**Background**

A flight research group needs a swept-wing, tailless unmanned aircraft to study flutter and how to suppress it actively. It flies first with a stiff pair of wings. Flexible pairs follow, which should flutter from about 57 m/s, and one of them may break in flight. Two aircraft are needed a year.

**Goals**

- Reach 70 m/s in level flight, and fly for 25 minutes.
- Withstand 3.5 g at take-off mass.
- Let a crew exchange the wing pair at the airfield with hand tools, without draining fuel.
- Move every trailing-edge control surface by ±5° at 5 Hz.
- Measure vertical acceleration at the nose, at the tail, and fore and aft at two stations on each wing.
- Carry at least 7 kg of ballast in the wings, movable along the span in flight.
- After a wing failure, bring the centre body down for reuse, on a command that doesn't depend on the main supply. Some flights carry a 12.7 kg payload in place of the recovery equipment.
- Allow a tail or a third engine to be added later.

**Constraints**

- Span at most 9.5 m, height at most 1.6 m, take-off mass at most 275 kg.
- Paved runway; touchdown at up to 1.8 m/s of sink.
- Ambient −10 to 35 °C. Parked in the sun, the skin may reach 60 °C.
- The wing modes under study lie below 30 Hz; machinery must not excite them.
- On-board supply of 28 V DC.
- A premium research tool, but tooling must suit two aircraft a year.
- The maker is a small aircraft workshop with machining, sheet-metal work, welding, plastics forming and printing. It has regular suppliers of castings, forgings, extrusions, mouldings, electronics and finishes. It has no laminating room.

The designer's answer:

**What the flights ask of the airframe**

I plan for 219 kg with empty tanks, 20 kg of fuel and 8 kg of water: 247 kg. The planform has about 6.9 m². With a lift coefficient of 1.0 it stalls near 24 m/s, so it approaches at about 31 m/s.

At 3.5 g the lift is 247 × 9.81 × 3.5 = 8.5 kN. By area, 2.2 kN of it acts on each outer wing. Its centre lies 1.6 m along the wing from the trailing-edge kink, which gives 3.6 kN m there.

**Span and engines**

The full 9.5 m of span would raise the kink's bending by 24% at the same mass. I stop at 8.53 m, which still takes four equal flaps on each outer wing.

A piston engine that idles at 1,800 rpm shakes at 30 Hz, at the edge of the modes under study. Turbojets turn at 500 Hz or more. I choose two of 400 N. Buried engines would need no pylons, but the body is shallower than their 148 mm casings at that station, and their heat would stay inside. They stand on pylons above the deck. The price is a thrust line about 165 mm above the centre of gravity: 800 N × 0.165 m = 132 N m, nose down, at full thrust.

**Skins without laminates**

Carbon laminate would be lighter, but the maker can't lay it up, and the mass limit leaves room for metal and plastic.

The body and inner wings curve both ways. Pressed aluminium would need heavy dies for two aircraft a year, so these skins are vacuum-formed polycarbonate, 3 mm thick. They give the shape; an aluminium frame carries the load. The outer wings curve one way only, so they get rolled 6061 skins of 1 mm that work as structure. Polycarbonate has about a thirtieth of aluminium's stiffness and would need some 30 mm to match them.

Over 40 K, polycarbonate grows 0.18% more than aluminium. On the 1.2 m root seam each end moves 1.1 mm if the skin is free. The formed skins therefore lie in a 2 mm bed of elastic polyurethane, with short dry rests that set its thickness. The bed runs out toward the kink, where the skins are glued fast.

**Beams through the kink**

The frame's side walls and cross frames are 15 mm 7075 plate, cut by laser. That thickness takes M8 threads in its edge, so these plates join without brackets.

Two inner beams of the same plate run from the root past the kink and lap the outer spars. At the kink they are about 56 and 42 mm high. Together they have 318,000 mm⁴, so 3.6 kN m gives about 320 MPa, against a yield near 500 MPa. They are bent to the sweep at a radius of 125 mm, which strains the outer fibre by under 6%.

Outboard, folded 2 mm spars, ribs and skins form a box. Three angles under each upper skin cut its widest clear bay from 246 to 61 mm, which raises the buckling stress sixteenfold.

**A joint that a crew can undo**

A joint at the kink would have only those shallow beams to hold. At the root the bolts stand about 190 to 220 mm apart at the two beams. Eight M10 bolts hold each wing, in lugs outside the skins. If only the beam stations carried the 5.5 kN m there, each bolt would see about 14 kN; a class 8.8 M10 has a proof load near 34 kN.

Fuel stays in the body, in two rotomoulded tanks of about 12.8 litres. Water stays in the wing, with its own filler, vents and pump. So only one blind-mate electrical connector crosses the joint.

**Ten equal flaps**

One flap skin, 713 mm long and 141 mm deep behind its hinge, folded from 1 mm sheet, serves all ten places. At 70 m/s and full 30° deflection, a hinge-moment coefficient of 0.3 gives 0.3 × 3,000 Pa × 0.10 m² × 0.141 m = 13 N m. The wing servos give 10 N m rated and 16 peak; the body servos give 15 and 24. So a wing flap can't be held at full deflection continuously at top speed.

±5° at 5 Hz needs 157°/s. The servos reach 300°/s in the wings and 200°/s at the body. Equal 54 mm levers and a pushrod give a 1:1 drive. Each servo drops out through a hatch below.

**Landing gear**

Retraction would take room from tanks and equipment, so the gear is fixed. Each main leg is a bent leaf of 15 mm 7075. I estimate 7.1 kN on a wheel at 2.1 m/s of sink. With a lever of 348 mm to the side wall's bolts, that is 2.5 kN m. The leg is 184 mm wide there, less two 9 mm holes, and sees about 400 MPa. Two 6004 bearings share the wheel's load at 3.6 kN each, against a static rating of 5.0 kN.

A stop from 31 m/s puts 59 kJ into each brake disc. At about 0.6 kg, the disc warms by some 210 K if it takes everything. It stands 5 mm off the hub, in a vented fairing.

The nose strut has 75 mm of stroke on two sprung dampers. Springs of 13.3 N/mm, preloaded by 6 mm, start at 160 N a pair and reach 2.2 kN.

**Coming down after a wing breaks**

A rocket-drawn parachute sits in the body. Its cover is held by 20 clips of 40 N. The rocket pushes with 600 N at the front, where five clips hold 200 N, so the cover peels aft. The four bridle legs end on wing bolts ahead of and behind the centre of gravity. A receiver with its own battery cuts the fuel and fires the rocket. The payload takes the same place on the bay floor.

**Power and wiring**

Two 25 Ah packs feed a board with sixteen fused branches. At the rated 37 A they last over an hour. Each engine has its own pack. Wing harnesses pass through holes in the ribs; engine leads and fuel hoses leave the deck beside the pylons.

**Building and servicing**

The bare frame takes tanks, trays and the nose strut with its mount first, while everything is open. The lower shell and nose cap follow, then the nose fork with its wheel, the boom and the upper shell, and last the engines, main gear and finished wings. Boxes come out through deck hatches. Most of those that reach under the fixed deck slide under studs at the far end and are screwed at the near one.

**Check against the brief**

- Span: met, 8.54 of 9.5 m over the winglets' screw heads. Height: met, 1.40 of 1.6 m. Take-off mass: met by estimate, 247 of 275 kg, to be weighed. The parachute is rated for 250 kg, so growth stops there.
- 70 m/s: to be tested. The static 800 N allows a drag coefficient of 0.039; the engine's curves must show what is left at speed and at 35 °C.
- 25 minutes: to be tested, and at risk. It allows 1.0 l/min, while the two pumps deliver 2.8 l/min at full flow. At that rate the tanks last 9 minutes, so the burn at cruise must be measured in flight, on welded trial tanks, before the mould is ordered. Above 1.0 l/min the tanks must grow. The 3 kg left under the parachute's 250 kg, about 4 litres, stretch that to 1.15 l/min at best; a higher burn needs a stronger parachute too.
- 3.5 g: to be tested. The beams hold by calculation and the skins are estimated good to 4 g, but the spar splices and root lugs need a static test.
- Wing exchange: met, with eight bolts and one connector a side, and no fuel line. Two of the bolts also hold bridle legs, which must go back on.
- ±5° at 5 Hz: met in servo speed at all ten flaps; the response under air load is to be tested.
- Acceleration: met, with ten sensors.
- Ballast: 8 kg in eight tanks meets the 7 kg, but that 7 kg can move isn't shown. Each wing has two tanks on either side of its pump. Between its dip tube and its riser a tank holds about 1.8 kg, so each pump can shift 2 × 1.8 = 3.6 kg, and both together 7.2 kg, only 3% over and with level water. A single tank outboard of the pump would halve that. The outer sensors and their hatch lie beyond the last tank. How much water stays behind in a steep climb is to be tested. If less than 7 kg moves, the dip tubes must reach further aft. As the wing is swept, a full shift also moves the centre of gravity by 7.2 kg × 0.54 m ÷ 227 kg = 17 mm in flight, aft when the water goes outboard. Without a tail that tells in pitch, so it is to be tested in small steps.
- Recovery: to be tested. The parachute's maker must give its sink rate. Rescue canopies usually sink at 5 to 7 m/s, and the legs stay bent from about 2.6 m/s, so plan for crushable pads, which the model doesn't have yet. With the payload aboard there is no parachute, only the fuel cut.
- 12.7 kg payload: met, as it replaces a canister of the same mass.
- Later tail or engine: a hard point on two tail beams is provided; its load is to be tested.
- Touchdown at 1.8 m/s: to be drop-tested. At 3 m/s the legs would pass 500 MPa and stay bent.
- Temperature: missed at the root seam. Body and wing skins grow (475 + 715) mm × 0.18% = 2.1 mm toward each other, but the gap is 0.5 mm and must be widened. The upper shell is screwed to the tail beams, so at the nose bulkhead it moves 1.55 m × 0.18% = 2.8 mm, and the 2 mm bed must be thicker there. The fast joint at the kink, where the beams stand 262 mm apart, is to be tested. The deck under the exhaust is to be tested, and carries thermocouples. For flights below 5 °C the crew fills the ballast tanks with 30% propylene glycol in water, which stays liquid to about −13 °C.
- Machinery vibration: met in shaft frequency. 28 V supply: met on the main rail, at 25.9 V nominal and 29.4 V full, but not by the engines' own 9.9 V packs. The buyer must accept these, or converters from the main rail must replace them.
- Cost: not costed. Whether the tooling suits two aircraft a year is open until the moulds and the extrusion die are quoted.

Two more weak spots remain. With dry tanks the aircraft tips back at about 11°, and the nose wheel carries only about a seventh of the weight, so steering grip is modest. Water in the outer tanks moves the centre of gravity another 8 kg × 0.76 m ÷ 227 kg = 27 mm aft. The usual 15° is missed, and tipping could crush someone at the tail. So a padded stand, not in the model yet, must come with the aircraft, and stand under the tail beams whenever the engines are off.

Before release the main wheels must still move aft, to 15° with the fuel burnt and the water outboard. That takes at least 670 mm of height × (tan 15° − tan 11°) + 27 mm = 76 mm, which the model doesn't have yet. The legs' roots would then reach the rearmost wing lugs and cover the fuel filler and vent, and the flaps would have to raise the nose against 247 × 9.81 × 0.076 = 184 N m more. The legs' new seats, the places of filler and vent, and lift-off have to be worked out.

design.py (build123d, millimetres) builds the pieces and their assembly, and ends with product, the parts list, where each made piece names the folder of its shop programs. Its other words: bodies: what moves as one, the first standing still; joins: how the copies of a body hold; joints: a tree, each at 0 in the pose drawn; stops: copies that meet at the end of a range; loops: pins that close a linkage; rolls: how it runs on the floor; springs: their two ends; cables: drawn only; order: each copy with the way it comes from, and how far; show: about six seconds of the product at work; along: threaded on before the wire is fixed; yearly: how many are made in a year; spec: the ratings, loads, sizes and flows of such a product; drives: what moves each axis; tools: tool points with their payload; balances: it walks, flies, swims or balances. Part 1 of 5:

FILE: design.py
"""Flutter research aircraft: centre body, the stiff wing pair, ten flaps, two turbojets and a fixed tricycle gear."""

import math
from collections import defaultdict, namedtuple
from contextlib import contextmanager
from functools import cache

from build123d import *

# x runs to the aircraft's left, y aft from the nose, z up from the wing plane. Sizes are those of the left side.

UP, DOWN = 1, -1
WING_Z = 740  # wing plane over the ground
BOND = 0.12  # glue line
# Polycarbonate grows 0.18% against aluminium in 40 K. So the formed skins lie on the frame in a bed of elastic polyurethane adhesive, which also
# fills the wedge over each square edge. Short rests on the edges stay dry and set its thickness. The ends of the longest seam move 1.1 mm, half the bed
BED, REST_LONG, REST_PITCH = 2, 24, 60
PAINT = 0.19  # room on a formed skin for its paint, and for a sheet that comes out thick
COATS = 0.08  # the paint between two sheets
SEAM = 0.25  # half the gap where two skins butt

# Planform
HALF_SPAN, CHORD, SWEEP = 4267, 610, 22
ROOT_X, KINK_X, KINK_Y = 475, 1270, 1169  # wing joint; trailing-edge kink, and the leading edge there
NOSE_SLOPE, NOSE_ROUND, STRAKE_BLEND, TAIL_ROUND = 1.78, 45, 50, 25

# Table of offsets of the blended body: heights at these shares of the chord
SHARES = (0, 0.04, 0.16, 0.36, 0.56, 0.75, 0.9, 1)
CENTRE_ROW = {UP: (-85, -3, 72, 120, 100, 30, -58, -121.8), DOWN: (-85, -146, -208, -250, -240, -198, -156, -128.2)}
ROOT_ROW = {UP: (-35, 8, 50, 66, 30, -34, -62, -75), DOWN: (-35, -78, -125, -150, -137, -112, -91, -81.4)}
KINK_HALF = (0, 21, 32.3, 36.6, 28.8, 16.4, 7.5, 3.2)
SHELL = 3  # wall of the formed skins
BODY_LAND, WING_LAND = 5.6, 3.6  # the square land that trimming leaves on their leading edges
NOSE_CAP_Y, CAP_LAP, CAP_WALL = 60, 25, 7

# Outer wing, square to its leading edge; the aerofoil is symmetric
SKIN = 1.0
NOSE_RUN = ((0, 1.5), (11, 45), (0, 1.5), (35, 26), (0, 15), (90, 13), (0, 33))  # (radius, angle) or (0, length)
NOSE_LAP, NOSE_WALL = 4, 1.5  # the skins start on this flat of the run, where they lap the extruded leading edge
FRONT_SLOPE, TAIL_SLOPE, TAIL_EDGE = 6, 6.3, 1.05
FRONT_SPAR, REAR_SPAR, HINGE_LINE = 84, 330, 425  # behind the leading edge
SPAR_WALL, SPAR_FLANGE, SPAR_BEND = 2, 24, 6
FRONT_SPAR_RUN, REAR_SPAR_RUN = (52, 3215), (236, 3325)
FRONT_SPLICE, REAR_SPLICE = (70, 280), (256, 376)  # bolt stations where the inner beams lap the spars
RIB = 3
STRINGERS, STRINGER, STRINGER_WALL, STRINGER_LONG = (145, 207, 269), 15, 1.5, 2290  # angles that keep the upper skin from buckling up to 4 g
CLEAT_HIGH, CLEAT_LEGS, CLEAT_SCREWS, CLEAT_ROW = 30, (40, 28), (30, 18), 8  # on the spar, and on the rib
HARNESS_AT, HARNESS_HOLE, HOSE_AT, HOSE_HOLE = 118, 30, 158, 16
WATER_TANK, WATER_TANK_RUN, WATER_WALL = (140, 310), (268, 578), 3

# Flaps: all ten are alike. Sizes run along the hinge from the inboard end
FLAP_START, FLAP_PITCH, FLAP_LENGTH, FLAP_GAP, FLAP_TRAVEL = 329, 716, 713, 3, 30
BODY_FLAP_X, BODY_FLAP_PITCH = 556, -1.5
SHROUD = 11  # the skins end so far ahead of the hinge
HINGES = ((112, 1), (645, -1))  # face of the flap's rib, and the way in which the pin is screwed
NOTCH_WIDE, NOTCH_DEEP = 42, 22
FLAP_RIB, FLAP_RIB_LONG, HINGE_ARM, HINGE_EYE, HINGE_FOOT = 12, 64, 8, 9, 17
PIN, PIN_THREAD, PIN_LONG, BUSH, BUSH_FLANGE = 6, 5, 10, 8, 0.9  # shoulder screw 6 x 10, ISO 7379
HORN_SCREWS, HORN_AT, HORN_BASE, HORN_WALL, HORN_BEND = (186, 211), 44, 36, 4, 8
LINK_PLANE, LEVER, LINK = 238, 54, 190  # the parallelogram of servo arm, pushrod and horn
BODY_SERVO_CLEATS = 32, 13  # their heights at the rear beam and at the diagonal
BODY_SERVO_DROP, BODY_SERVO_TILT = 4, 12  # degrees by which the body flap's servo sits below its chord, and its case is tipped
BAY_RIB, MID_RIB = 70, 600
FLAP_STIFFENERS, TAIL_STRIP = (355, 500), (6, 20)  # thin ribs; the closing wedge, ahead of the trailing edge
BAY_OPENING, BODY_BAY_OPENING = ((86, 150), (262, 284)), ((205, -50), (390, 70))  # a servo drops out through it, with its arm
SENSOR_OPENING = 90  # along the span, under each pair of accelerometers
COVER_LAP, BODY_COVER_LAP, BODY_COVER, ARM_SLOT = 16, 14, 2, (25, 78)

# Servo and rod ends
SERVO_LONG, SERVO_THICK, SERVO_AHEAD, SERVO_BEHIND = 130, 30, 60, 22
SERVO_SCREWS = ((-52, 9), (-52, -9), (16, 9), (16, -9))
SERVO_SHAFT, SERVO_SQUARE, SERVO_NECK, SERVO_ARM = 15, 10, 8, 5
SERVOS = {"Servo": (300, 10, 16, 300), "Body servo": (450, 15, 24, 200)}  # gear ratio, rated and peak N m, degrees a second
BALL_WIDE, BALL_D, ROD_END_LONG, ROD_DEPTH = 8, 11, 27, 12

# Frames and wing mounts
PLATE, PLATE_BEND, WEB, WEB_BEND = 15, 125, 3, 4
FRONT_Y, REAR_Y, AFT_Y, BULKHEAD_Y = 972, 1545, 1850, 330
LUG_YS, LUG_WIDE, LUG_RISE = (FRONT_Y, 1257, REAR_Y, 1856), 30, 12
BRIDLE_LUGS, BRIDLE_RISE, BRIDLE_Y, BRIDLE_WIDE, BRIDLE_X, WEBBING = LUG_YS[1::2], 4, 1546, 44, 425, 3  # the lugs lie ahead of and behind the centre of gravity
THIMBLE_D, THIMBLE_LONG, THIMBLE_BORE = 18, 17, 10.2
ROOT_RUN = (812, 2020)
ROOT_WINDOWS = ((858, 940), (1062, 1140), (1156, 1238), (1276, 1385), (1401, 1515), (1735, 1785))
FRAME_WINDOWS = ((60, 124), (156, 224), (292, 350), (366, 425))
INNER_RIB_X, KINK_RIB, KINK_HARNESS, KINK_HOLE = 1050, 12, 165, 26  # two ribs, face to face at the kink, take the two skins
PLUG_Y, PLUG_Z, PLUG_D = 1022, -35, 28
TANK_WALL_X, TANK_FLANGE = 256, 30
TANK_SECTION, TANK_RUN, TANK_WALL = ((259, -168), (450, -130), (450, 18), (259, 32)), (1075, 1505), 3.5
STRAP_YS, STRAP_WIDE, STRAP = (1160, 1420), 25, 1.5
TANK_HOLE, FITTING_LONG, FUEL_PORT_X, FUEL_PORTS = 12, 15, 321, (-112, -70, -28)  # outlet, filler and vent in the aft end, away from the electrics
FILLER_AT, VENT_AT, DRAIN, DRAINS = (345, 1810), (395, 1810), 6, ((60, 990), (190, 990), (275, 990), (60, 1565), (275, 1565))  # each bay drains at its lowest end
PANEL = {"Master switch": (-185, 850), "Charge socket": (-185, 780), "Arming switch": (185, 850)}  # in the belly
NOSE_TRAY_Z, FLOOR_Z, AFT_TRAY_Z, TRAY_LIP = -150, -165, -115, 26
ROCKET_AT, ROCKET_D, ROCKET_TOP = -184, 45, 262  # in the front end of the canister
STUD_D, STUD_SLIDE = 6, 12
KEEL_X, NOSE_KEEL, BAY_KEEL, BOX_FOOT, PARACHUTE_AT = 120, (430, 952), (992, 1525), 14, (120, 1259)

# Deck: corners, corner radius and screw pitch of each hatch
HATCHES = {
    "Nose hatch": (((-62, 480), (62, 480), (268, 930), (-268, 930)), 40, 75),
    "Parachute cover": (((18, 1000), (222, 1000), (222, 1518), (18, 1518)), 16, 68),
    "Avionics hatch": (((-222, 1000), (-18, 1000), (-18, 1518), (-222, 1518)), 16, 68),
    "Aft hatch": (((-105, 1575), (105, 1575), (105, 1760), (-105, 1760)), 34, 60),
}
LANDS = {"Nose land": ("Nose hatch",), "Centre land": ("Parachute cover", "Avionics hatch"), "Aft land": ("Aft hatch",)}
HATCH_GAP, LAND, LAND_LAP, LAND_SEAT = 0.8, 8.5, 16, 17
HATCH_SLOTS = {"Parachute cover": (72, 1490, 104, 1530), "Avionics hatch": (-192, 1478, -48, 1493)}  # the bridle's way out; the cooling air's outlet
INSERT_HOLE, INSERT_LONG, RIVET_HOLE = 5.6, 8, 4
DECK_TIE = ((260, 1105, 290, 1445), [(275, y) for y in range(1121, 1440, 44)])  # outline and screws
ROOT_TIE = ((494, 1558, 535, 1806), [(x, y) for x in (505, 524) for y in (1772, 1794)] + [(524, y) for y in (1570, 1590)])
LONE_SCREW = (-36, 1768)
LIDS = {"Deck lid": (((300, 1590), (400, 1590), (400, 1825), (300, 1825)), 42), "Tail lid": (((60, 2088), (175, 2044), (175, 2145), (60, 2185)), 28)}
LID_LIP, LID_THICK = 10, 9
HARD_POINT_Y, HARD_POINT_THICK = 2000, 10
HARD_POINT = ((36, -136, 6), (36, 45, 7), (122, 13, 6), (122, 41, 6), (36, 73, 7), (36, 153, 6))  # half of its outline, along the deck
TAIL_BEAM_X, TAIL_BEAM, TAIL_BEAM_END = 25, 12, 2150  # two beams lead its load into the aft frame
HARD_POINT_HOLES = (*((TAIL_BEAM_X, y) for y in (1878, 1916, 1954, 1992, 2030, 2095, 2135)), (18, 2062), (50, 2050), (80, 2039), (110, 2028))
CAMERA_WELL, CAMERA_FLOOR = (((40, 122), (84, 122), (114, 228), (56, 228)), 15), -44
DOUBLER_CORNER, DOUBLER_PITCH, DOUBLER_SCREWS = (95, -112), 24, 9
LOOM_HOLE, LOOM_AT, BRAKE_HOLE, CAMERA_AT = 22, (180, 1790), (190, 1775), (77, 198)

# Winglet: height, leading edge, start of its parallel middle
FIN_TOP, FIN_BOTTOM, FIN_WALL = 660, -160, 2
FIN_UPPER = ((0, 2358, 2460), (50, 2432, 2497), (125, 2570, 2636), (200, 2702, 2768), (320, 2864, 2928), (480, 3028, 3088), (FIN_TOP, 3200, 3256))
FIN_LOWER = ((0, 2358, 2460), (-25, 2455, 2565), (-53, 2590, 2695), (-84, 2708, 2802), (-120, 2785, 2862), (FIN_BOTTOM, 2830, 2892))
FIN_AFT = {0: (2795, 3092), FIN_TOP: (3342, 3518), FIN_BOTTOM: (2962, 3128)}  # end of the middle, trailing edge
FIN_FRAME = ((2548, -17), (2790, -17), (2795, 14), (3190, 492), (3110, 492), (2940, 322), (2790, 205), (2500, 48), (2490, 26))
FIN_WINDOWS = (((2535, 10), (2745, 10), (2722, 146), (2535, 46)), ((2782, 30), (2905, 180), (2922, 282), (2800, 190), (2738, 155)), ((2922, 200), (3135, 455), (3098, 455), (2940, 296)))
FIN_BOLTS = ((2516, 44), (2762, 38), (2570, -4), (2762, -4))
EAR = 26

# Engines
ENGINE_X, ENGINE_Y, ENGINE_Z, ENGINE_D = 237, 1825, 95, 148  # the intake's lip; the clamp takes a 148 mm casing
COWL_LONG, CASING_END, NOZZLE_END, STARTER_LONG = 45, 210, 283, 68
ENGINE_PORTS = ((-12, 60), (8, 60))  # fuel and cable
BAND_Y, BAND_WIDE, BAND_WALL, BAND_EAR, BAND_GAP = 1945, 22, 5, 88, 1.5
PYLON_WIDE, PYLON_Y, PYLON_Z, PYLON_SLOPE, PYLON_TOE = 30, 1752, 6, 13, 12
PYLON_BOLTS, PYLON_TOP = (20, 66, 138, 274), 12
FOOT_RUN, FOOT_WIDE = (-14, 302), 84
PYLON_SEAT, PROBE_AT = (12, 281), (240, 2085)  # the engine beam rises through deck and foot, and the pylon stands on it; a thermocouple on the deck

# Wheels and gear
TYRE_D, TYRE_WIDE, RIM_D, HUB_WIDE, HUB_NECK = 180, 48, 100, 50, 7
AXLE, BEARING_D, BEARING_WIDE, INNER_RING = 20, 42, 12, 27  # bearing 6004
AXLE_SHOULDER, AXLE_FLANGE, HUB_BORE = 25, 32, 37  # against the inner rings, against the leg, and between the outer rings
DISC_D, DISC_THICK, DISC_CIRCLE, DISC_SCREWS = 120, 7.8, 50, 6
DISC_SPACER, PANT_VENT, PANT_VENT_AT = 5, 24, (-45, -10)  # it stands off the hub, in a draught through the fairing
PANT_RISE, PANT_WIDE, PANT_HIGH, PANT_WALL = 38, 128, 190, 2.5
PANT_ENDS = {-1: (195, 1.9, 0.56), 1: (325, 1.7, 0.72)}  # nose and tail: length, fullness, point
MAIN_X, MAIN_Y, PANT_INSET, PANT_DROP = 816, 1690, 18, 10
LEG_START, LEG_X, LEG_TOP, LEG_KNEE, LEG_SLOPE = 205, 752, -195, -510, 55
LEG_INNER_WIDE, LEG_ROOT_WIDE, LEG_END_WIDE = 84, 184, 62
CALIPER_SCREWS, CALIPER_LUG, CALIPER_END, PANT_SCREWS = (-6, 48), 8, 76, ((20, 32), (20, 72))
NOSE_Y, RAKE, STROKE, STEER = 762, 10, 75, 25
STRUT_D, STRUT_PLAY, STRUT_WALL, STRUT_TOP = 30, 0.05, 3, 625  # heights along the strut, from the axle
BEARING_SEAT, WIPER_SEAT, BUSH_SEAT = (55, 20), (42, 30), 34  # spherical plain bearing GE35, ISO 12240-1; wiper 30 x 42; bush 30 x 34, ISO 3547
BALL_BORE, BALL_LONG, RETAINER_SCREWS, CARRIER_PAD = 35, 25, 24, 4
FORK_INSIDE, FORK_WALL, FORK_WIDE, FORK_HIGH, FORK_TOE, FORK_BEND = 70, 8, 45, 98, 16, 10
SPIGOT_D, SPIGOT_LONG, SPIGOT_BOLT = 24.5, 45, 121  # the fork is plugged into the strut
LOWER_BLOCK, TILLER, CARRIER, COLLAR = (428, 461), (466, 486), (488, 508), (508.2, 520)  # the carrier has 0.2 of end play
BLOCK_WIDE, BLOCK_RUN, BLOCK_SCREWS, RAIL_Y, CHEEK = 66, (-38, 50), (-29, 39), 36, 12
DAMPER_X, DAMPER_LONG, DAMPER_EYE, SEAT = 70, 240, 18, 28
SPRING_WIRE, SPRING_D, SPRING_COILS, SPRING_FREE = 6, 48, 13, 190  # the pair is preloaded with 160 N, so the strut settles under its 300 N
STEER_LINK, CROSS_PIN, CROSS_PIN_LONG = 110, 5, 40  # spring pins, ISO 8752

# Air data boom
BOOM_D, BOOM_WALL, BOOM_RUN, PROBE_TIP = 22, 2, (-160, 352), -880
VANES = {"sideslip vane": (-530, (0, 0, 1)), "attack vane": (-600, (1, 0, 0))}

# Power board
BOARD_SIZE, BOARD_THICK, BOARD_AT, BOARD_INSET, BOARD_POST = (150, 110), 2.0, (-120, 1135), 6, 9
BOARD_INLET, TERMINAL_HIGH = {"+28V": (-15, -38), "GND": (15, -38)}, 6
BOARD_OUTLETS, PLUG_HIGH = {"left wing": (42.5, 32), "gear": (8.5, 32), "avionics": (-8.5, 32), "right wing": (-42.5, 32)}, 12

# Sizes that follow from those
sin, cos, tan = (lambda a, f=f: f(math.radians(a)) for f in (math.sin, math.cos, math.tan))
WIDTH = CHORD * cos(SWEEP)
FLAP_CHORD = WIDTH - HINGE_LINE
FLAP_NOSE = (TAIL_EDGE + FLAP_CHORD * tan(TAIL_SLOPE)) * cos(TAIL_SLOPE)
FIN_CORE = PLATE / 2 + BOND
FIN_X = HALF_SPAN - FIN_CORE - FIN_WALL
TIP_X = FIN_X - FIN_CORE - FIN_WALL
WALL_X = ROOT_X - PLATE
AXLE_Z = TYRE_D / 2 - WING_Z
BOOM_Z = CENTRE_ROW[UP][0]
UPPER_BLOCK = (COLLAR[1] + STROKE, COLLAR[1] + STROKE + 20)
DAMPER_FOOT = sum(CARRIER) / 2
LAND_DEPTH = SHELL + BOND
BED_DEPTH = LAND_DEPTH + BED
STRUT_FOOT = FORK_HIGH + FORK_WALL
LEG_SEATS = {ENGINE_X: LEG_INNER_WIDE, ROOT_X - PLATE / 2: LEG_ROOT_WIDE}
COVER_LONG = BAY_OPENING[1][1] - BAY_OPENING[0][1] + 2 * COVER_LAP
SERVO_FACE = LINK_PLANE - BALL_WIDE / 2 - SERVO_ARM - SERVO_NECK
OUTER = Plane((KINK_X, KINK_Y, 0), x_dir=(cos(SWEEP), sin(SWEEP), 0), z_dir=(0, 0, 1)).location
STRUT = Pos(0, NOSE_Y, AXLE_Z) * Rot(-RAKE, 0, 0)
PYLON = Pos(ENGINE_X, PYLON_Y, PYLON_Z) * Rot(-PYLON_SLOPE, 0, 0)
SIDEWAYS = Plane.YZ.location  # a piece's z to the left, its x aft


def spot(frame, *point):
    """Where a point of a frame lies."""
    return (frame * Pos(*point)).position


def facing(point, z, x=None):
    return Plane(point, x_dir=x, z_dir=z).location


def spaced(a, b, count):
    return [a + (b - a) * k / count for k in range(count + 1)]


# ---------------------------------------------------------------- The outer form


def crown_and_tail():
    """The aerofoil's run goes on with one long arc and a flat tail, which end at the trailing edge."""
    n, z, _ = walk(NOSE_RUN, 0)[-1]
    along, down = sin(FRONT_SLOPE) + sin(TAIL_SLOPE), cos(FRONT_SLOPE) - cos(TAIL_SLOPE)
    radius = ((WIDTH - n) * tan(TAIL_SLOPE) - z + TAIL_EDGE) / (along * tan(TAIL_SLOPE) - down)
    return (radius, FRONT_SLOPE + TAIL_SLOPE), (0, (WIDTH - n - radius * along) / cos(TAIL_SLOPE))


def walk(run, depth, steps=1):
    """Points (n, z, heading) along a run of flats and arcs, depth under its surface."""
    points = [(depth, 0, 90)]
    for radius, size in run:
        n, z, heading = points[-1]
        for share in spaced(0, size, steps)[1:]:
            r, a = radius - depth, heading - share
            points.append((n + r * (sin(heading) - sin(a)), z + r * (cos(a) - cos(heading)), a) if radius else (n + share * cos(heading), z + share * sin(heading), heading))
    return points


AEROFOIL = NOSE_RUN + crown_and_tail()


@cache
def half(n, depth=0):
    """Half the outer wing's thickness, n behind the leading edge."""
    points = walk(AEROFOIL, depth, 100)
    a, b = next(((a, b) for a, b in zip(points, points[1:]) if b[0] >= n > a[0]), points[-2:])
    return a[1] + (b[1] - a[1]) * (n - a[0]) / (b[0] - a[0])


def leading(x):
    nose, wing = NOSE_SLOPE * (math.hypot(x, NOSE_ROUND) - NOSE_ROUND), KINK_Y + tan(SWEEP) * (abs(x) - KINK_X)
    return wing - STRAKE_BLEND * math.log(1 + math.exp((wing - nose) / STRAKE_BLEND))


def trailing(x):
    return KINK_Y + CHORD + tan(SWEEP) * (KINK_X - math.hypot(x, TAIL_ROUND))


KNOTS = [math.sqrt(share) for share in SHARES]
STEPS = [b - a for a, b in zip(KNOTS, KNOTS[1:])]


def faired(row):
    """A row of offsets, and after it the curvatures of the batten that lies through them."""
    slopes, bends = [(b - a) / h for a, b, h in zip(row, row[1:], STEPS)], [0] * len(row)
    for k in [*range(1, len(STEPS))] * 40:
        bends[k] = (6 * (slopes[k] - slopes[k - 1]) - STEPS[k - 1] * bends[k - 1] - STEPS[k] * bends[k + 1]) / (2 * (STEPS[k - 1] + STEPS[k]))
    return [*row, *bends]


OFFSETS = {side: [*zip(faired(CENTRE_ROW[side]), faired(ROOT_ROW[side]), faired([side * h for h in KINK_HALF]))] for side in (UP, DOWN)}


@cache
def station(x):
    """Edges, their rounded courses further in, and the offsets of the section at x."""
    def arch(centre, root, slope):
        q, rise, end = (x / ROOT_X) ** 2, root - centre, slope * ROOT_X / 2
        return centre + (2 * rise - end) * q + (end - rise) * q * q if abs(x) < ROOT_X else root + slope * (abs(x) - ROOT_X)

    courses = [arch(edge(0), edge(ROOT_X), edge(ROOT_X + 0.5) - edge(ROOT_X - 0.5)) if abs(x) < ROOT_X else edge(x) for edge in (leading, trailing)]
    return leading(x), trailing(x), *courses, {side: [arch(a, b, (c - b) / (KINK_X - ROOT_X)) for a, b, c in rows] for side, rows in OFFSETS.items()}


def aft(x, u):
    """The station y at which u, the root of the chord's share, lies."""
    front, back, round_front, round_back, _ = station(x)
    front, back = round_front + (front - round_front) * (1 - u * u) ** 5, round_back + (back - round_back) * u ** 6
    return front + (back - front) * u * u


def share_at(x, y):
    low, high = 0, 1.1
    for _ in range(32):
        mid = (low + high) / 2
        low, high = (mid, high) if aft(x, mid) < y else (low, mid)
    return low


def surface(x, u, side):
    """Point and outward normal of the body or the inner wing."""
    def point(x, u):
        k, row = sum(u > knot for knot in KNOTS[1:-1]), station(x)[4][side]
        t = (u - KNOTS[k]) / STEPS[k]
        return x, aft(x, u), sum(w * row[i] + (w ** 3 - w) * STEPS[k] ** 2 / 6 * row[i + len(KNOTS)] for i, w in ((k, 1 - t), (k + 1, t)))

    (_, yx, zx), (_, yu, zu) = ([q - p for p, q in zip(point(x - dx, u - du), point(x + dx, u + du))] for dx, du in ((0.05, 0), (0, 1e-4)))
    normal = (yx * zu - zx * yu, -0.1 * zu, 0.1 * yu)
    return point(x, u), [side * v / math.hypot(*normal) for v in normal]


@cache
def skin(x, y, side, depth=0):
    """Height of the layer that lies depth under the upper or lower surface."""
    normal = (0, 0, 0)
    for _ in range(4 if depth else 1):
        over = x + depth * normal[0]
        point, normal = surface(over, share_at(over, y + depth * normal[1]), side)
    return point[2] - depth * normal[2]


def on_skin(x, y, side=UP):
    """A frame on the outer surface: z out of it, y aft."""
    point, normal = (Vector(*v) for v in surface(x, share_at(x, y), side))
    return facing(point, normal, Vector(0, 1, 0).cross(normal))


def contour(x, side, depth, run=(0, 1), count=30):
    """The curve of a layer in the plane at x."""
    points = []
    for u in spaced(*run, count):
        normal = (0, 0, 0)
        for _ in range(8 if depth else 1):
            point, normal = surface(x + depth * normal[0], u, side)
        points.append((x, point[1] - depth * normal[1], point[2] - depth * normal[2]) if u < 1 else (x, trailing(x), skin(x, trailing(x), side, depth)))
    return Edge.make_spline(points, parameters=list(range(count + 1)))


def between(a, b):
    """The closed outline of two curves that run the same way."""
    return Wire([a, *(Edge.make_line(a @ end, b @ end) for end in (1, 0) if (a @ end - b @ end).length > 1e-4), b])


@cache
def layer(side, outer, inner, span, run=(0, 1), step=16):
    """What lies between two depths under the surface, lofted across the span."""
    count = 30 if run == (0, 1) else 10
    return Solid.make_loft([between(*(contour(x, side, d, run, count) for d in (outer, inner))) for x in spaced(*span, max(round((span[1] - span[0]) / step), 4))])


def reach(plan, margin=6):
    """Span and run of the part of the surface over a plan."""
    box = plan.bounding_box()
    shares = [share_at(p.X, p.Y + m) for edge in plan.outer_wire().edges() for p in edge.positions((0, 0.25, 0.5, 0.75)) for m in (-margin, margin)]
    return (round(box.min.X - margin), round(box.max.X + margin)), (round(min(shares), 3), round(max(shares), 3))


def patch(plan, outer, inner, side=UP):
    return layer(side, outer, inner, *reach(plan), 24).intersect(prism(plan)).solids()[0]


def room(x, y, side, depth=LAND_DEPTH):
    """How far up or down the structure may reach."""
    if abs(x) <= KINK_X + 10:
        return skin(abs(x), y, side, depth)
    return outer_room(x, y, side, depth)


def outer_room(x, y, side, depth):
    return side * half((y - KINK_Y) * cos(SWEEP) - (abs(x) - KINK_X) * sin(SWEEP), depth)


def body_flap_frame():
    tail, kink = (Vector(x, trailing(x), (skin(x, trailing(x), UP) + skin(x, trailing(x), DOWN)) / 2) for x in (BODY_FLAP_X, KINK_X))
    along = (kink - tail).normalized()
    return facing(tail, along.cross(Vector(-along.Y, along.X, 0)), along) * Rot(-BODY_FLAP_PITCH, 0, 0) * Pos(0, -FLAP_CHORD, 0)


BODY_FLAP = body_flap_frame()
BODY_HINGE = BODY_FLAP * Rot(BODY_FLAP_PITCH, 0, 0)
FLAP_STARTS = [FLAP_START + k * FLAP_PITCH for k in range(4)]
FLAPS_END = FLAP_STARTS[-1] + FLAP_LENGTH
SPAR_TO_HINGE = HINGE_LINE - REAR_SPAR - SPAR_WALL
ACCELEROMETERS = (FLAP_STARTS[1] + 670, FLAP_STARTS[3] + 670)
PUMP_AT = ACCELEROMETERS[0] + 50  # the water pump comes out by the first sensors' opening
WATER_PORTS = {"Water filler": (ACCELEROMETERS[0] + 85, 215), "inner vent": (FLAP_START + 30, 215), "outer vent": (ACCELEROMETERS[1] + 85, 215)}  # in the lower skin


# ---------------------------------------------------------------- Sketches, holes and bent sheet


def polygon(points, radius=0):
    """A face through corners (x, y), rounded by radius, or (x, y, own radius)."""
    corners = [(Vector(p[0], p[1]), p[2] if len(p) > 2 else radius) for p in points]
    if sum(a.cross(b).Z for (a, _), (b, _) in zip(corners, corners[1:] + corners)) < 0:
        corners.reverse()
    turns = []
    for (a, _), (b, r), (c, _) in zip(corners[-1:] + corners, corners, corners[1:] + corners):
        u, v = (a - b).normalized(), (c - b).normalized()
        angle = u.get_angle(v) / 2
        turns.append((b + u * r / tan(angle), b + (u + v).normalized() * (r / sin(angle) - r), b + v * r / tan(angle)) if r else (b,))
    edges = []
    for turn, following in zip(turns, turns[1:] + turns):
        edges += [Edge.make_three_point_arc(*turn)] if len(turn) > 1 else []
        edges += [Edge.make_line(turn[-1], following[0])] if (turn[-1] - following[0]).length > 1e-4 else []
    return Face(Wire(edges))


def oblong(x0, y0, x1, y1, radius=0):
    return polygon(((x0, y0), (x1, y0), (x1, y1), (x0, y1)), radius)


def disc(d, x=0, y=0):
    return Face(Wire.make_circle(d / 2, Plane((x, y, 0))))


def mirrored_half(points):
    """The corners of a symmetric outline, from those of its right half."""
    return [*points, *((-p[0], *p[1:]) for p in reversed(points))]


def grown(corners, by):
    """The corners of a convex, anticlockwise outline whose sides are moved out."""
    points = [Vector(*p) for p in corners]
    ways = [((a - b).normalized(), (c - b).normalized()) for a, b, c in zip(points[-1:] + points, points, points[1:] + points)]
    return [tuple(b - (u + v) * by / sin(u.get_angle(v)))[:2] for b, (u, v) in zip(points, ways)]


def panel(shape, by=0):
    return polygon(grown(shape[0], by), shape[1] + by if shape[1] + by > 5 else 5)


def prism(plan, low=-400, high=400):
    return Solid.extrude(Pos(0, 0, low) * plan, (0, 0, high - low))


def turned(points):
    """A body of revolution about z, from corners (radius, z)."""
    return Solid.revolve(Plane.XZ * polygon(points), 360, Axis.Z)


def rod(d, start, end):
    start, end = Vector(start), Vector(end)
    return Solid.make_cylinder(d / 2, (end - start).length, Plane(start, z_dir=end - start))


def band(top, bottom):
    """The face between two lists of smooth stretches of points."""
    stretches = [*bottom, *(points[::-1] for points in reversed(top))]
    edges = []
    for points, following in zip(stretches, stretches[1:] + stretches):
        edges.append(Edge.make_spline(points) if len(points) > 2 else Edge.make_line(*points))
        edges += [Edge.make_line(points[-1], following[0])] if math.dist(points[-1], following[0]) > 1e-4 else []
    face = Face(Wire(edges))
    return face if face.normal_at().Z > 0 else -face


def rest_places(start, end):
    return spaced(start, end, 2 * max(round((end - start) / REST_PITCH), 1))[1::2]


class Web:
    """An upright plate between the skins: x runs along it, y up, and it is t thick about z = 0."""

    def __init__(self, at, t, top=BED_DEPTH, bottom=BED_DEPTH, within=room):
        self.at, self.t, self.depths, self.within = at, t, {UP: top, DOWN: bottom}, within

    def edge(self, u, side, depth=None):
        heights = []
        for w in (-self.t / 2, self.t / 2):
            v = 0
            for _ in range(3):
                p = spot(self.at, u, v, w)
                v += self.within(round(p.X, 3), round(p.Y, 3), side, depth or self.depths[side]) - p.Z
            heights.append(side * v)
        return side * min(heights)

    def rests(self, u0, u1):
        """The teeth of an edge that lies in the elastic bed."""
        return [polygon([(u + way * REST_LONG / 2, self.edge(u + way * REST_LONG / 2, side, depth)) for way, depth in ((-1, BED_DEPTH + 2), (1, BED_DEPTH + 2), (1, LAND_DEPTH), (-1, LAND_DEPTH))])
                for side in (UP, DOWN) if self.depths[side] == BED_DEPTH for u in rest_places(u0, u1)]

    def outline(self, u0, u1):
        return band(*([[(u, self.edge(u, side)) for u in spaced(u0, u1, max(round((u1 - u0) / 22), 4))]] for side in (UP, DOWN)))

    def window(self, u0, u1, cap=16, radius=12):
        return polygon([(u, self.edge(u, side) - side * cap) for u, side in ((u0, DOWN), (u1, DOWN), (u1, UP), (u0, UP))], radius)

    def middle(self, u):
        return (self.edge(u, UP) + self.edge(u, DOWN)) / 2


def across(y, t=PLATE):
    return Web(facing((0, y, 0), (0, -1, 0), (1, 0, 0)), t)


def lengthwise(x, t=PLATE, **depths):
    return Web(Pos(x, 0, 0) * SIDEWAYS, t, **depths)


Crease = namedtuple("Crease", "start width radius angle k")
Sheet = namedtuple("Sheet", "flat t ahead behind at", defaults=((), Location()))  # bend lines run along x, ahead of and behind y = 0


def creases(t, radius, *legs):
    """The bends and the flat length of a run of length, angle, length ..., measured to the corners of the sheet's underside."""
    k, found, y = 0.38 if radius <= t else 0.43 if radius <= 3 * t else 0.5, [], legs[0]
    for angle, length in zip(legs[1::2], legs[2::2]):
        back, width = (radius + t * (angle > 0)) * tan(abs(angle) / 2), math.radians(abs(angle)) * (radius + k * t)
        found.append(Crease(y - back, width, radius, angle, k))
        y += width - 2 * back + length
    return found, y


def pivot(crease, t, way):
    return Vector(0, way * crease.start, t + crease.radius if crease.angle > 0 else -crease.radius)


def bent(crease, t, way, share=1):
    """How what lies beyond a share of the bend is moved."""
    centre = pivot(crease, t, way)
    return Pos(centre) * Rot(way * crease.angle * share, 0, 0) * Pos(-centre) * Pos(0, -way * crease.width * share, 0)


def folded_spot(sheet, x, y, z):
    way, at = 1 if y >= 0 else -1, sheet.at
    for crease in sheet.ahead if way > 0 else sheet.behind:
        at = at * bent(crease, sheet.t, way, min(max((abs(y) - crease.start) / crease.width, 0), 1))
    return spot(at, x, y, z)


def folded(sheet):
    """The flat, bent up."""
    box, t = sheet.flat.bounding_box(), sheet.t

    def strips(y0, y1):
        return sheet.flat.intersect(oblong(box.min.X - 1, y0, box.max.X + 1, y1)).faces()

    base = [way * run[0].start if run else way * box.diagonal for way, run in ((-1, sheet.behind), (1, sheet.ahead))]
    solids = [prism(face, 0, t) for face in strips(*base)]
    for way, run in ((1, sheet.ahead), (-1, sheet.behind)):
        at = Location()
        for crease, end in zip(run, [c.start for c in run[1:]] + [box.diagonal]):
            for face in strips(way * (crease.start + 0.4 * crease.width), way * (crease.start + 0.6 * crease.width)):
                low, high = face.bounding_box().min.X, face.bounding_box().max.X
                cut = Pos(0, way * crease.start, 0) * (Plane.XZ * oblong(low, 0, high, t))
                solids.append(at * Solid.revolve(cut, abs(crease.angle), Axis(pivot(crease, t, way), (way * crease.angle, 0, 0))))
            at = at * bent(crease, t, way)
            solids += [at * prism(face, 0, t) for face in strips(way * (crease.start + crease.width), way * end)]
    return sheet.at * solids[0].fuse(*solids[1:], tol=1e-4).clean().solids()[0]


def upright_flat(sheet, y0, y1, breaks=()):
    """The flat of a bent web whose edges follow the skins; its x is the height. Through a bend it keeps one height. The bed runs out toward the kink, where the skins are fast."""
    def bed(y):
        return BED * min(max((KINK_X - 80 - folded_spot(sheet, 0, y, 0).X) / 150, 0), 1)

    def limit(y, side, rest=False):
        return side * min(side * room(p.X, p.Y, side, LAND_DEPTH + (0 if rest else bed(y))) for z in (0, sheet.t) for p in [folded_spot(sheet, 0, y, z)])

    zones = [sorted((way * c.start, way * (c.start + c.width))) for way, run in ((1, sheet.ahead), (-1, sheet.behind)) for c in run]
    marks, edges, rests = sorted([y0, y1, *breaks, *(y for zone in zones for y in zone)]), {UP: [], DOWN: []}, []
    for side in edges:
        for a, b in zip(marks, marks[1:]):
            if [a, b] in zones or b - a < 45:
                level = side * (min(side * limit(y, side) for y in spaced(a - 3, b + 3, 4)) - 0.5)
                edges[side].append([(level, a), (level, b)])
            else:
                edges[side].append([(limit(y, side), y) for y in spaced(a, b, max(round((b - a) / 30), 3))])
                for ends in ((y - REST_LONG / 2, y + REST_LONG / 2) for y in rest_places(a, b) if bed(y) > BED / 2):
                    rests.append(polygon([*((limit(y, side, True), y) for y in ends), *((limit(y, side) - side * 2, y) for y in ends[::-1])]))
        for first, second in zip(edges[side], edges[side][1:]):
            if len(first) == 2 == len(second):
                level = side * min(side * first[0][0], side * second[0][0])
                first[:], second[:] = ([(level, y) for _, y in stretch] for stretch in (first, second))
    return band(edges[UP], edges[DOWN]).fuse(*rests).clean().face(), limit


Bore = namedtuple("Bore", "at along d depth through thread sink ream", defaults=(True, 0, 0, False))  # thread: its length, if tapped
PITCH = {3: 0.5, 4: 0.7, 5: 0.8, 6: 1, 8: 1.25, 10: 1.5, 16: 1}
CLEARANCE = {3: 3.4, 4: 4.5, 5: 5.5, 6: 6.6, 8: 9, 10: 11}
HOLES = defaultdict(list)  # each piece's holes, entered where its fasteners are fitted


def drill(piece):
    """Takes the piece's holes out of the part in hand."""
    cutters = []
    for hole in HOLES[piece]:
        r, core = hole.d / 2, (hole.d - PITCH[hole.d]) / 2 if hole.thread else hole.d / 2
        mouth = [(hole.sink / 2, 1), (hole.sink / 2, 0), (r, r - hole.sink / 2)] if hole.sink else [(r, 1)]
        step = [(r, -hole.thread), (core, -hole.thread)] if hole.thread else []
        end = [(r, -hole.depth - 1), (0, -hole.depth - 1)] if hole.through else [*step, (core, -hole.depth), (0, -hole.depth - core / tan(59))]
        cutters.append(facing(hole.at, -hole.along) * turned([(0, 1), *mouth, *end]))
    if cutters:
        add(cutters, mode=Mode.SUBTRACT)


def right_hand(make):
    """The function of the mirrored piece."""
    return lambda: make().mirror(Plane.YZ)


# ---------------------------------------------------------------- Formed skins, hatches and lids

BODY_SPAN, INNER_SPAN = (SEAM - ROOT_X, ROOT_X - SEAM), (ROOT_X + SEAM, KINK_X - SEAM)
INNER_STUB, OUTER_STUB = [(MAIN_Y - wide / 2, MAIN_Y + wide / 2) for wide in LEG_SEATS.values()]
WELL_LIP = LAND_DEPTH + 2


def root_notch(y0, y1, side=1):
    return oblong(side * (WALL_X - 3), y0 - 4, side * (ROOT_X + PLATE + 3), y1 + 4, 4.5)


def lug_notches(sides):
    return [root_notch(y - LUG_WIDE / 2, y + LUG_WIDE / 2, side) for y in LUG_YS for side in sides]


def on_body_flap(corners, z=0):
    """Corners given along and behind the body flap's hinge, as seen from above."""
    return [tuple(spot(BODY_FLAP, x, y, z))[:2] for x, y in corners]


def other_side(plan):
    return -plan.mirror(Plane.YZ)


def upper_shell_openings():
    seat = oblong(ENGINE_X - 11, spot(PYLON, 0, PYLON_SEAT[0], -24).Y - 4, ENGINE_X + 11, spot(PYLON, 0, PYLON_SEAT[1], 0).Y + 4, 4.5)
    lids = [*(panel(shape, HATCH_GAP) for shape in LIDS.values()), seat]
    return [*(panel(shape, HATCH_GAP) for shape in HATCHES.values()), *lids, *map(other_side, lids), panel(CAMERA_WELL, HATCH_GAP), *lug_notches((1, -1)), oblong(-150, -20, 150, NOSE_CAP_Y + SEAM)]


def lower_shell_openings():
    strut = spot(STRUT, 0, 0, LOWER_BLOCK[0] - 20)
    stubs = [oblong(side * (ENGINE_X - 11), INNER_STUB[0] - 4, side * (ENGINE_X + 11), INNER_STUB[1] + 4, 4.5) for side in (1, -1)]
    return [*stubs, *lug_notches((1, -1)), *(root_notch(*OUTER_STUB, side) for side in (1, -1)), oblong(-21, strut.Y - 35, 21, strut.Y + 21, 20), oblong(-150, -20, 150, NOSE_CAP_Y + SEAM)]


def body_servo():
    """The frame of the body flap's servo shaft, level with the flap."""
    return BODY_FLAP * Pos(0, -LINK * cos(BODY_SERVO_DROP), -LINK * sin(BODY_SERVO_DROP))


def under_body_servo(x0, y0, x1, y1):
    """The corners of an oblong, given along the hinge and behind the servo's shaft."""
    return on_body_flap([(x, y - LINK) for x, y in ((x0, y0), (x1, y0), (x1, y1), (x0, y1))], -45)


def body_bay():
    return under_body_servo(*BODY_BAY_OPENING[0], *BODY_BAY_OPENING[1]), 10


def inner_skin_openings(side):
    ends = (-FLAP_GAP - 1, FLAP_LENGTH + FLAP_GAP + 1)
    cut = [*on_body_flap([(x, -SHROUD) for x in ends], side * FLAP_NOSE), *on_body_flap([(x, FLAP_CHORD + 30) for x in ends[::-1]])]
    return [*lug_notches((1,)), polygon(cut, 4.5)] + [panel(body_bay())] * (side == DOWN)


def skin_section(x, side, land):
    (_, y, z), rise = surface(x, 0, side)[0], abs(surface(x, 0.01, side)[0][2] - surface(x, 0, side)[0][2]) / 0.01
    outer, inner = contour(x, side, 0, ((land + 1.2) / rise, 1)), contour(x, side, SHELL)
    corners = (inner @ 0, (x, y, z), (x, y, z + side * land), outer @ 0)
    return Wire([*(Edge.make_line(a, b) for a, b in zip(corners, corners[1:])), outer, Edge.make_line(outer @ 1, inner @ 1), inner])


def skin_loft(side, span):
    return Solid.make_loft([skin_section(x, side, BODY_LAND if span == BODY_SPAN else WING_LAND) for x in spaced(*span, round((span[1] - span[0]) / 16))])


def formed_skin(piece, side, span, openings):
    with BuildPart() as skin_part:
        add(skin_loft(side, span))
        add([prism(plan) for plan in openings], mode=Mode.SUBTRACT)
        drill(piece)
    return skin_part.part


def make_upper_shell():
    return formed_skin("Upper shell", UP, BODY_SPAN, upper_shell_openings())


def make_lower_shell():
    return formed_skin("Lower shell", DOWN, BODY_SPAN, lower_shell_openings())


@cache
def make_inner_upper_skin_left():
    return formed_skin("Inner upper skin left", UP, INNER_SPAN, inner_skin_openings(UP))


@cache
def make_inner_lower_skin_left():
    return formed_skin("Inner lower skin left", DOWN, INNER_SPAN, inner_skin_openings(DOWN))


def land_plan(piece):
    """The frame that is bonded under the rim of an opening, and takes the hatch's screws."""
    shapes = [HATCHES[name] for name in LANDS[piece]]
    corners = shapes[0][0] if len(shapes) == 1 else (shapes[1][0][0], *shapes[0][0][1:3], shapes[1][0][3])
    with BuildSketch() as plan:
        add(panel((corners, shapes[0][1]), LAND_LAP))
        add([panel(shape, -LAND_SEAT) for shape in shapes], mode=Mode.SUBTRACT)
    return plan.face()


def deck_piece(piece, plan, outer, inner, side=UP):
    with BuildPart() as part:
        add(patch(plan, outer, inner, side))
        drill(piece)
    return part.part


def hatch_plan(piece):
    return (panel(HATCHES[piece]) - oblong(*HATCH_SLOTS[piece], 6)).face() if piece in HATCH_SLOTS else panel(HATCHES[piece])


def hatch(piece):
    return lambda: deck_piece(piece, hatch_plan(piece), 0, SHELL)


def land(piece):
    return lambda: deck_piece(piece, land_plan(piece), LAND_DEPTH, LAND_DEPTH + LAND)


make_nose_hatch, make_parachute_cover, make_avionics_hatch, make_aft_hatch = map(hatch, HATCHES)
make_nose_land, make_centre_land, make_aft_land = map(land, LANDS)


def lid(shape):
    """A flush lid that closes a fitter's opening for good: its lip is bonded under the skin."""
    with BuildPart() as part:
        add(patch(panel(shape), 0, LAND_DEPTH + 1))
        add(patch(panel(shape, LID_LIP), LAND_DEPTH, LID_THICK))
    return part.part


def make_deck_lid_left():
    return lid(LIDS["Deck lid"])


def make_tail_lid_left():
    return lid(LIDS["Tail lid"])


def make_deck_tie_left():
    """Ties the deck to the tank wall."""
    return deck_piece("Deck tie left", oblong(*DECK_TIE[0], 3), LAND_DEPTH, LAND_DEPTH + LAND)


def make_root_tie_left():
    """Stiffens the wing's skin along the root rib."""
    return deck_piece("Root tie left", oblong(*ROOT_TIE[0], 3), LAND_DEPTH, LAND_DEPTH + LAND)


def make_bridle():
    """Its legs lie folded across the deck, under tape that the canopy pulls off."""
    return deck_piece("Bridle", oblong(-BRIDLE_X, BRIDLE_Y - BRIDLE_WIDE / 2, BRIDLE_X, BRIDLE_Y + BRIDLE_WIDE / 2, 2), -PAINT - WEBBING, -PAINT)


def thimble_line():
    r = THIMBLE_D / 2
    return ((r + 3.6, 0), (r + 4, 0.4), (r + 4, 2), (r + 3, 3), (r + 1, 3.2), (r, 4), (r, THIMBLE_LONG - 0.4), (r - 0.4, THIMBLE_LONG))


def make_bridle_thimble():
    """On a wing bolt, it takes the sewn eye of one leg."""
    return revolved(((THIMBLE_BORE / 2, 0), *thimble_line(), (THIMBLE_BORE / 2, THIMBLE_LONG)))


def make_servo_lid_left():
    """Its slot is open at the side, so that it comes off past the pushrod."""
    wide, long = ARM_SLOT
    slot = polygon(under_body_servo(BODY_BAY_OPENING[0][0] - 2 * BODY_COVER_LAP, -long / 2, LINK_PLANE + wide / 2, long / 2), 6)
    return deck_piece("Servo lid left", (panel(body_bay(), BODY_COVER_LAP) - slot).face(), -PAINT - BODY_COVER, -PAINT, DOWN)


def servo_land_plan():
    return (panel(body_bay(), BODY_COVER_LAP) - panel(body_bay())).face()


def make_servo_land_left():
    return deck_piece("Servo land left", servo_land_plan(), LAND_DEPTH, LAND_DEPTH + LAND, DOWN)


def doubler_screws():
    corner, = on_body_flap([DOUBLER_CORNER], 30)
    return on_body_flap([(DOUBLER_CORNER[0] + k * DOUBLER_PITCH, DOUBLER_CORNER[1]) for k in range(DOUBLER_SCREWS)], 30) + [(corner[0], corner[1] - k * DOUBLER_PITCH) for k in range(1, DOUBLER_SCREWS)]


def doubler_plan():
    screws = doubler_screws()
    (x, y), (x1, y1), (_, y2), w = screws[0], screws[DOUBLER_SCREWS - 1], screws[-1], 11
    return polygon(((x - w, y + w * (1 + tan(SWEEP))), (x1 + w, y1 + w * (1 - tan(SWEEP))), (x1 + w, y1 - w * (1 + tan(SWEEP))), (x + w, y - w * (1 + tan(SWEEP))), (x + w, y2 - w), (x - w, y2 - w)), 5)


def make_bay_doubler_left():
    """Stiffens the skin over the body flap's servo, along its two rows of screws."""
    return deck_piece("Bay doubler left", doubler_plan(), LAND_DEPTH, LAND_DEPTH + LAND)


def make_camera_well():
    floor = Solid.make_box(200, 300, 200, Plane((0, 0, CAMERA_FLOOR)))
    with BuildPart() as well:
        add(layer(UP, 0, 1, (24, 132), (0.01, 0.42), 9).intersect(prism(panel(CAMERA_WELL))).solids())
        add(nose_solid(0.5, (16, 140), 0.45, 9).intersect(prism(panel(CAMERA_WELL, -0.3), CAMERA_FLOOR - SHELL)).solids())
        add(layer(UP, LAND_DEPTH, WELL_LIP, (24, 132), (0.01, 0.42), 9).intersect(prism(panel(CAMERA_WELL, 6))).solids())
        add(prism(panel(CAMERA_WELL, -SHELL)).intersect(floor).solids(), mode=Mode.SUBTRACT)
        drill("Camera well")
    return well.part


def nose_solid(depth, span, end, step):
    """The forebody, depth under its surface, back to a share of the chord."""
    return Solid.make_loft([between(*(contour(x, side, depth, (0, end), 10) for side in (UP, DOWN))) for x in spaced(*span, round((span[1] - span[0]) / step))])


def make_nose_cap():
    def ahead_of(depth, y):
        return nose_solid(depth, (-96, 96), 0.24, 8).intersect(prism(oblong(-150, -20, 150, y))).solids()

    with BuildPart() as cap:
        add(ahead_of(0, NOSE_CAP_Y - SEAM))
        add(ahead_of(LAND_DEPTH, NOSE_CAP_Y + CAP_LAP))
        add(nose_solid(CAP_WALL, (-96, 96), 0.26, 8).intersect(prism(oblong(-150, 30, 150, 200))).solids(), mode=Mode.SUBTRACT)
        add(rod(BOOM_D + 0.3, (0, -10, BOOM_Z), (0, NOSE_CAP_Y, BOOM_Z)), mode=Mode.SUBTRACT)
    return cap.part


# ---------------------------------------------------------------- Body frame

SIDE_WALL, ROOT_RIB, ENGINE_BEAM = lengthwise(ROOT_X - PLATE / 2), lengthwise(ROOT_X + PLATE / 2), lengthwise(ENGINE_X)
HALF_LAP = ENGINE_BEAM.middle(AFT_Y)


def lug_height(y, side):
    """The wing bolts lie outside the skins."""
    return side * round(max(side * skin(x, y + dy, side) for x in (WALL_X - 16, ROOT_X + 32) for dy in (-8, 8)) + LUG_RISE + BRIDLE_RISE * (side == UP and y in BRIDLE_LUGS))


def both_ways(spans):
    return [*spans, *((-b, -a) for a, b in spans)]


def web_plate(piece, web, run, extra=(), less=()):
    with BuildPart() as plate:
        with BuildSketch():
            add(web.outline(*run))
            for face in (*web.rests(*run), *extra):
                add(face)
            for face in less:
                add(face, mode=Mode.SUBTRACT)
        extrude(amount=web.t / 2, both=True)
        drill(piece)
    return plate.part


def mount_lugs():
    return [oblong(y - LUG_WIDE / 2, lug_height(y, DOWN) - LUG_WIDE / 2, y + LUG_WIDE / 2, lug_height(y, UP) + LUG_WIDE / 2, LUG_WIDE / 2 - 1) for y in LUG_YS]


def gear_stub(web, front, back):
    return polygon(((front, LEG_TOP, 2), (back, LEG_TOP, 2), (back, web.middle(MAIN_Y)), (front, web.middle(MAIN_Y))))


def root_windows(web):
    return [*(web.window(*span) for span in ROOT_WINDOWS), web.window(1578, 1690, 24), disc(PLUG_D + 0.5, PLUG_Y, PLUG_Z)]


@cache
def make_side_wall_left():
    return web_plate("Side wall left", SIDE_WALL, ROOT_RUN, [*mount_lugs(), gear_stub(SIDE_WALL, *OUTER_STUB)], root_windows(SIDE_WALL))


@cache
def make_root_rib_left():
    return web_plate("Root rib left", ROOT_RIB, ROOT_RUN, mount_lugs(), root_windows(ROOT_RIB))


def cross_frame(piece, y, spans, less=()):
    return web_plate(piece, across(y), (-WALL_X, WALL_X), less=[*(across(y).window(*span, 18) for span in spans), *less])


def make_front_frame():
    return cross_frame("Front frame", FRONT_Y, both_ways(FRAME_WINDOWS), [oblong(-17, -130, 17, 85, 12)])


def make_rear_frame():
    return cross_frame("Rear frame", REAR_Y, both_ways(FRAME_WINDOWS), [across(REAR_Y).window(-42, 42, 18)])


def make_aft_frame():
    laps = [oblong(side * (ENGINE_X - PLATE / 2 - 0.1), HALF_LAP, side * (ENGINE_X + PLATE / 2 + 0.1), 100) for side in (1, -1)]
    return cross_frame("Aft frame", AFT_Y, both_ways(((60, 124), (156, 212), (262, 338))), laps)


def make_engine_beam():
    windows = [oblong(1592, -128, 1660, -8, 12), oblong(1676, -128, 1745, -26, 12), oblong(1761, -128, 1825, -56, 12), oblong(1903, -120, 1975, -74, 12)]
    lap = oblong(AFT_Y - PLATE / 2 - 0.1, -300, AFT_Y + PLATE / 2 + 0.1, HALF_LAP)
    seat = polygon([tuple(spot(PYLON, 0, PYLON_SEAT[end], z))[1:] for end, z in ((0, -35), (1, -35), (1, 0), (0, 0))])
    return web_plate("Engine beam", ENGINE_BEAM, (REAR_Y + PLATE / 2, 2066), [gear_stub(ENGINE_BEAM, *INNER_STUB), seat], [*windows, lap])


TAIL_WEB = lengthwise(TAIL_BEAM_X, TAIL_BEAM)

def make_tail_beam():
    """The hard point lies on its straight upper edge."""
    top = polygon([tuple(spot(HARD_POINT_AT, 0, y, z))[1:] for y, z in ((-200, 0), (200, 0), (200, 60), (-200, 60))])
    windows = [oblong(1892, -148, 1960, -62, 12), oblong(1976, -140, 2050, -88, 12)]
    return web_plate("Tail beam", TAIL_WEB, (AFT_Y + PLATE / 2, TAIL_BEAM_END), less=[top, *windows])


def make_nose_bulkhead():
    web = across(BULKHEAD_Y, WEB)
    return web_plate("Nose bulkhead", web, (-205, 205), less=[*(web.window(*span, 26, 16) for span in both_ways(((48, 165),))), oblong(-30, -5, 30, 38, 12)])


def make_boom_socket():
    with BuildPart() as socket:
        with BuildSketch():
            RectangleRounded(64, 40, 8)
            Circle((BOOM_D + 0.2) / 2, mode=Mode.SUBTRACT)
        extrude(amount=PLATE / 2, both=True)
        drill("Boom socket")
    return socket.part


def make_boom_tube():
    with BuildPart() as tube:
        with BuildSketch():
            Circle(BOOM_D / 2)
            Circle(BOOM_D / 2 - BOOM_WALL, mode=Mode.SUBTRACT)
        extrude(amount=BOOM_RUN[1] - BOOM_RUN[0])
        drill("Boom tube")
    return tube.part


def bent_piece(piece, sheet):
    with BuildPart() as part:
        add(folded(sheet))
        drill(piece)
    return part.part


def tank_strap_corners(by):
    def behind_wall(near, far):
        return TANK_WALL_X, near[1] + (far[1] - near[1]) * (TANK_WALL_X - near[0]) / (far[0] - near[0])

    return grown((behind_wall(*TANK_SECTION[:2]), *TANK_SECTION[1:3], behind_wall(*TANK_SECTION[:1:-1])), by)


def tank_wall_sheet():
    """Without windows, and sealed by its bed, it keeps the fuel's bay apart from the electrics and the rocket."""
    reach_y = (REAR_Y - FRONT_Y - PLATE) / 2
    bends, end = creases(WEB, WEB_BEND, reach_y, 90, TANK_FLANGE)
    sheet = Sheet(None, WEB, bends, bends, facing((TANK_WALL_X, (FRONT_Y + REAR_Y) / 2, 0), (1, 0, 0), (0, 0, 1)))
    with BuildSketch() as flat:
        add(upright_flat(sheet, -end, end)[0])
        for z in (PLUG_Z - 14, PLUG_Z + 14):  # the wing's two cables pass ahead of the tank, each in a grommet
            add(disc(HOSE_HOLE, z, (FRONT_Y + REAR_Y) / 2 - PLUG_Y), mode=Mode.SUBTRACT)
        with Locations([(z, (FRONT_Y + REAR_Y) / 2 - y) for y in STRAP_YS for z in (TANK_SECTION[0][1] - 2, TANK_SECTION[3][1] + 2)]):
            RectangleRounded(4, STRAP_WIDE + 0.2, 0.3, mode=Mode.SUBTRACT)
    return sheet._replace(flat=flat.face())


def make_tank_wall_left():
    return bent_piece("Tank wall left", tank_wall_sheet())


def tray_sheet(y0, y1, z, corners):
    """A tray between two frames, with a lip turned down at each end. Its corners are given as (x, y); "front" and "back" stand for the lips' edges."""
    middle = (y0 + y1) / 2
    bends, end = creases(WEB, WEB_BEND, (y1 - y0) / 2 - WEB, -90, TRAY_LIP - WEB)
    flat_y = {"front": -end, "back": end}
    flat = polygon(mirrored_half([(x, flat_y[y] if y in flat_y else y - middle) for x, y in corners]), 3)
    return Sheet(flat, WEB, bends, bends, Pos(0, middle, z - WEB))


def nose_tray_sheet():
    corners = ((70, "front"), (70, 365), (128, 425), (170, 500), (262, 700), (262, "back"), (112, "back"), (112, 690), (30, 690), (30, 655))
    return tray_sheet(BULKHEAD_Y + WEB / 2, FRONT_Y - PLATE / 2, NOSE_TRAY_Z, corners)


def bay_floor_sheet():
    near, far = FRONT_Y + 24, REAR_Y - 24
    corners = ((158, "front"), (158, near), (248, near), (248, far), (158, far), (158, "back"))
    return tray_sheet(FRONT_Y + PLATE / 2, REAR_Y - PLATE / 2, FLOOR_Z, corners)


def aft_tray_sheet():
    near, far = REAR_Y + 24, AFT_Y - 24
    corners = ((158, "front"), (158, near), (215, near), (215, far), (158, far), (158, "back"))
    return tray_sheet(REAR_Y + PLATE / 2, AFT_Y - PLATE / 2, AFT_TRAY_Z, corners)


def make_nose_tray():
    return bent_piece("Nose tray", nose_tray_sheet())


def make_bay_floor():
    return bent_piece("Bay floor", bay_floor_sheet())


def make_aft_tray():
    return bent_piece("Aft tray", aft_tray_sheet())


def keel(piece, run, tray_z):
    """Bonded between a tray and the belly, it keeps the tray from swinging."""
    web, top = lengthwise(KEEL_X, WEB), tray_z - WEB - BOND
    holes = [disc(round(0.55 * (top - web.edge(y, DOWN))), y, (top + web.edge(y, DOWN)) / 2) for y in spaced(*run, 8)[1:-1]]
    return web_plate(piece, web, run, less=[oblong(run[0] - 1, top, run[1] + 1, 200), *holes])


def make_nose_keel():
    return keel("Nose keel", NOSE_KEEL, NOSE_TRAY_Z)


def make_bay_keel():
    return keel("Bay keel", BAY_KEEL, FLOOR_Z)


def tank_body(section, long, corner, wall=0):
    """A tank along z with rounded edges, or the room inside it."""
    with BuildPart() as tank:
        extrude(section, amount=long / 2 - wall, both=True)
        fillet([e for face in tank.faces().filter_by(Plane.XY) for e in face.edges()], corner - wall)
    return tank.part


def fuel_tank_body(wall=0):
    return tank_body(polygon(grown(TANK_SECTION, -wall), 22 - wall), TANK_RUN[1] - TANK_RUN[0], 16, wall)


@cache
def make_fuel_tank_left():
    outside, inside = fuel_tank_body(), fuel_tank_body(TANK_WALL)
    with BuildPart() as tank:
        add(outside)
        add(inside, mode=Mode.SUBTRACT)
        drill("Fuel tank left")
    return tank.part


def make_tank_strap():
    with BuildPart() as strap:
        for by, mode in ((STRAP, Mode.ADD), (0, Mode.SUBTRACT)):
            extrude(polygon([(*p, r + by) for p, r in zip(tank_strap_corners(by), (0.3, 22, 22, 0.3))]), amount=STRAP_WIDE / 2, both=True, mode=mode)
        with Locations((TANK_SECTION[1][0] + STRAP + 1.5, -60)):
            Box(4, 36, STRAP_WIDE + 8)
    return strap.part


HARD_POINT_AT = on_skin(0, HARD_POINT_Y) * Pos(0, 0, -HARD_POINT_THICK - SHELL)
FOOT_AT = PYLON * Rot(0, 180, 0)


def hard_point_plan():
    return polygon(mirrored_half(HARD_POINT))


def pylon_foot_plan():
    return (oblong(-FOOT_WIDE / 2, FOOT_RUN[0], FOOT_WIDE / 2, FOOT_RUN[1], 22) - oblong(-9, PYLON_SEAT[0] - 6, 9, PYLON_SEAT[1] + 6, 6.5)).face()


def fitted_pad(piece, at, plan, outer, inner):
    """A plate, flat at z = 0, whose top is cut to fit the layer of the deck between two depths."""
    waste = at.inverse() * layer(UP, outer, inner, *reach(at * plan, 14), 12)
    with BuildPart() as pad:
        extrude(plan, amount=24)
        add(waste, mode=Mode.SUBTRACT)
        drill(piece)
    return pad.part


def make_hard_point():
    """For a tail or a third engine; its holes are closed by screws."""
    return fitted_pad("Hard point", HARD_POINT_AT, hard_point_plan(), -25, LAND_DEPTH)


@cache
def make_pylon_foot_left():
    return fitted_pad("Pylon foot left", FOOT_AT, pylon_foot_plan(), -PAINT, 30)
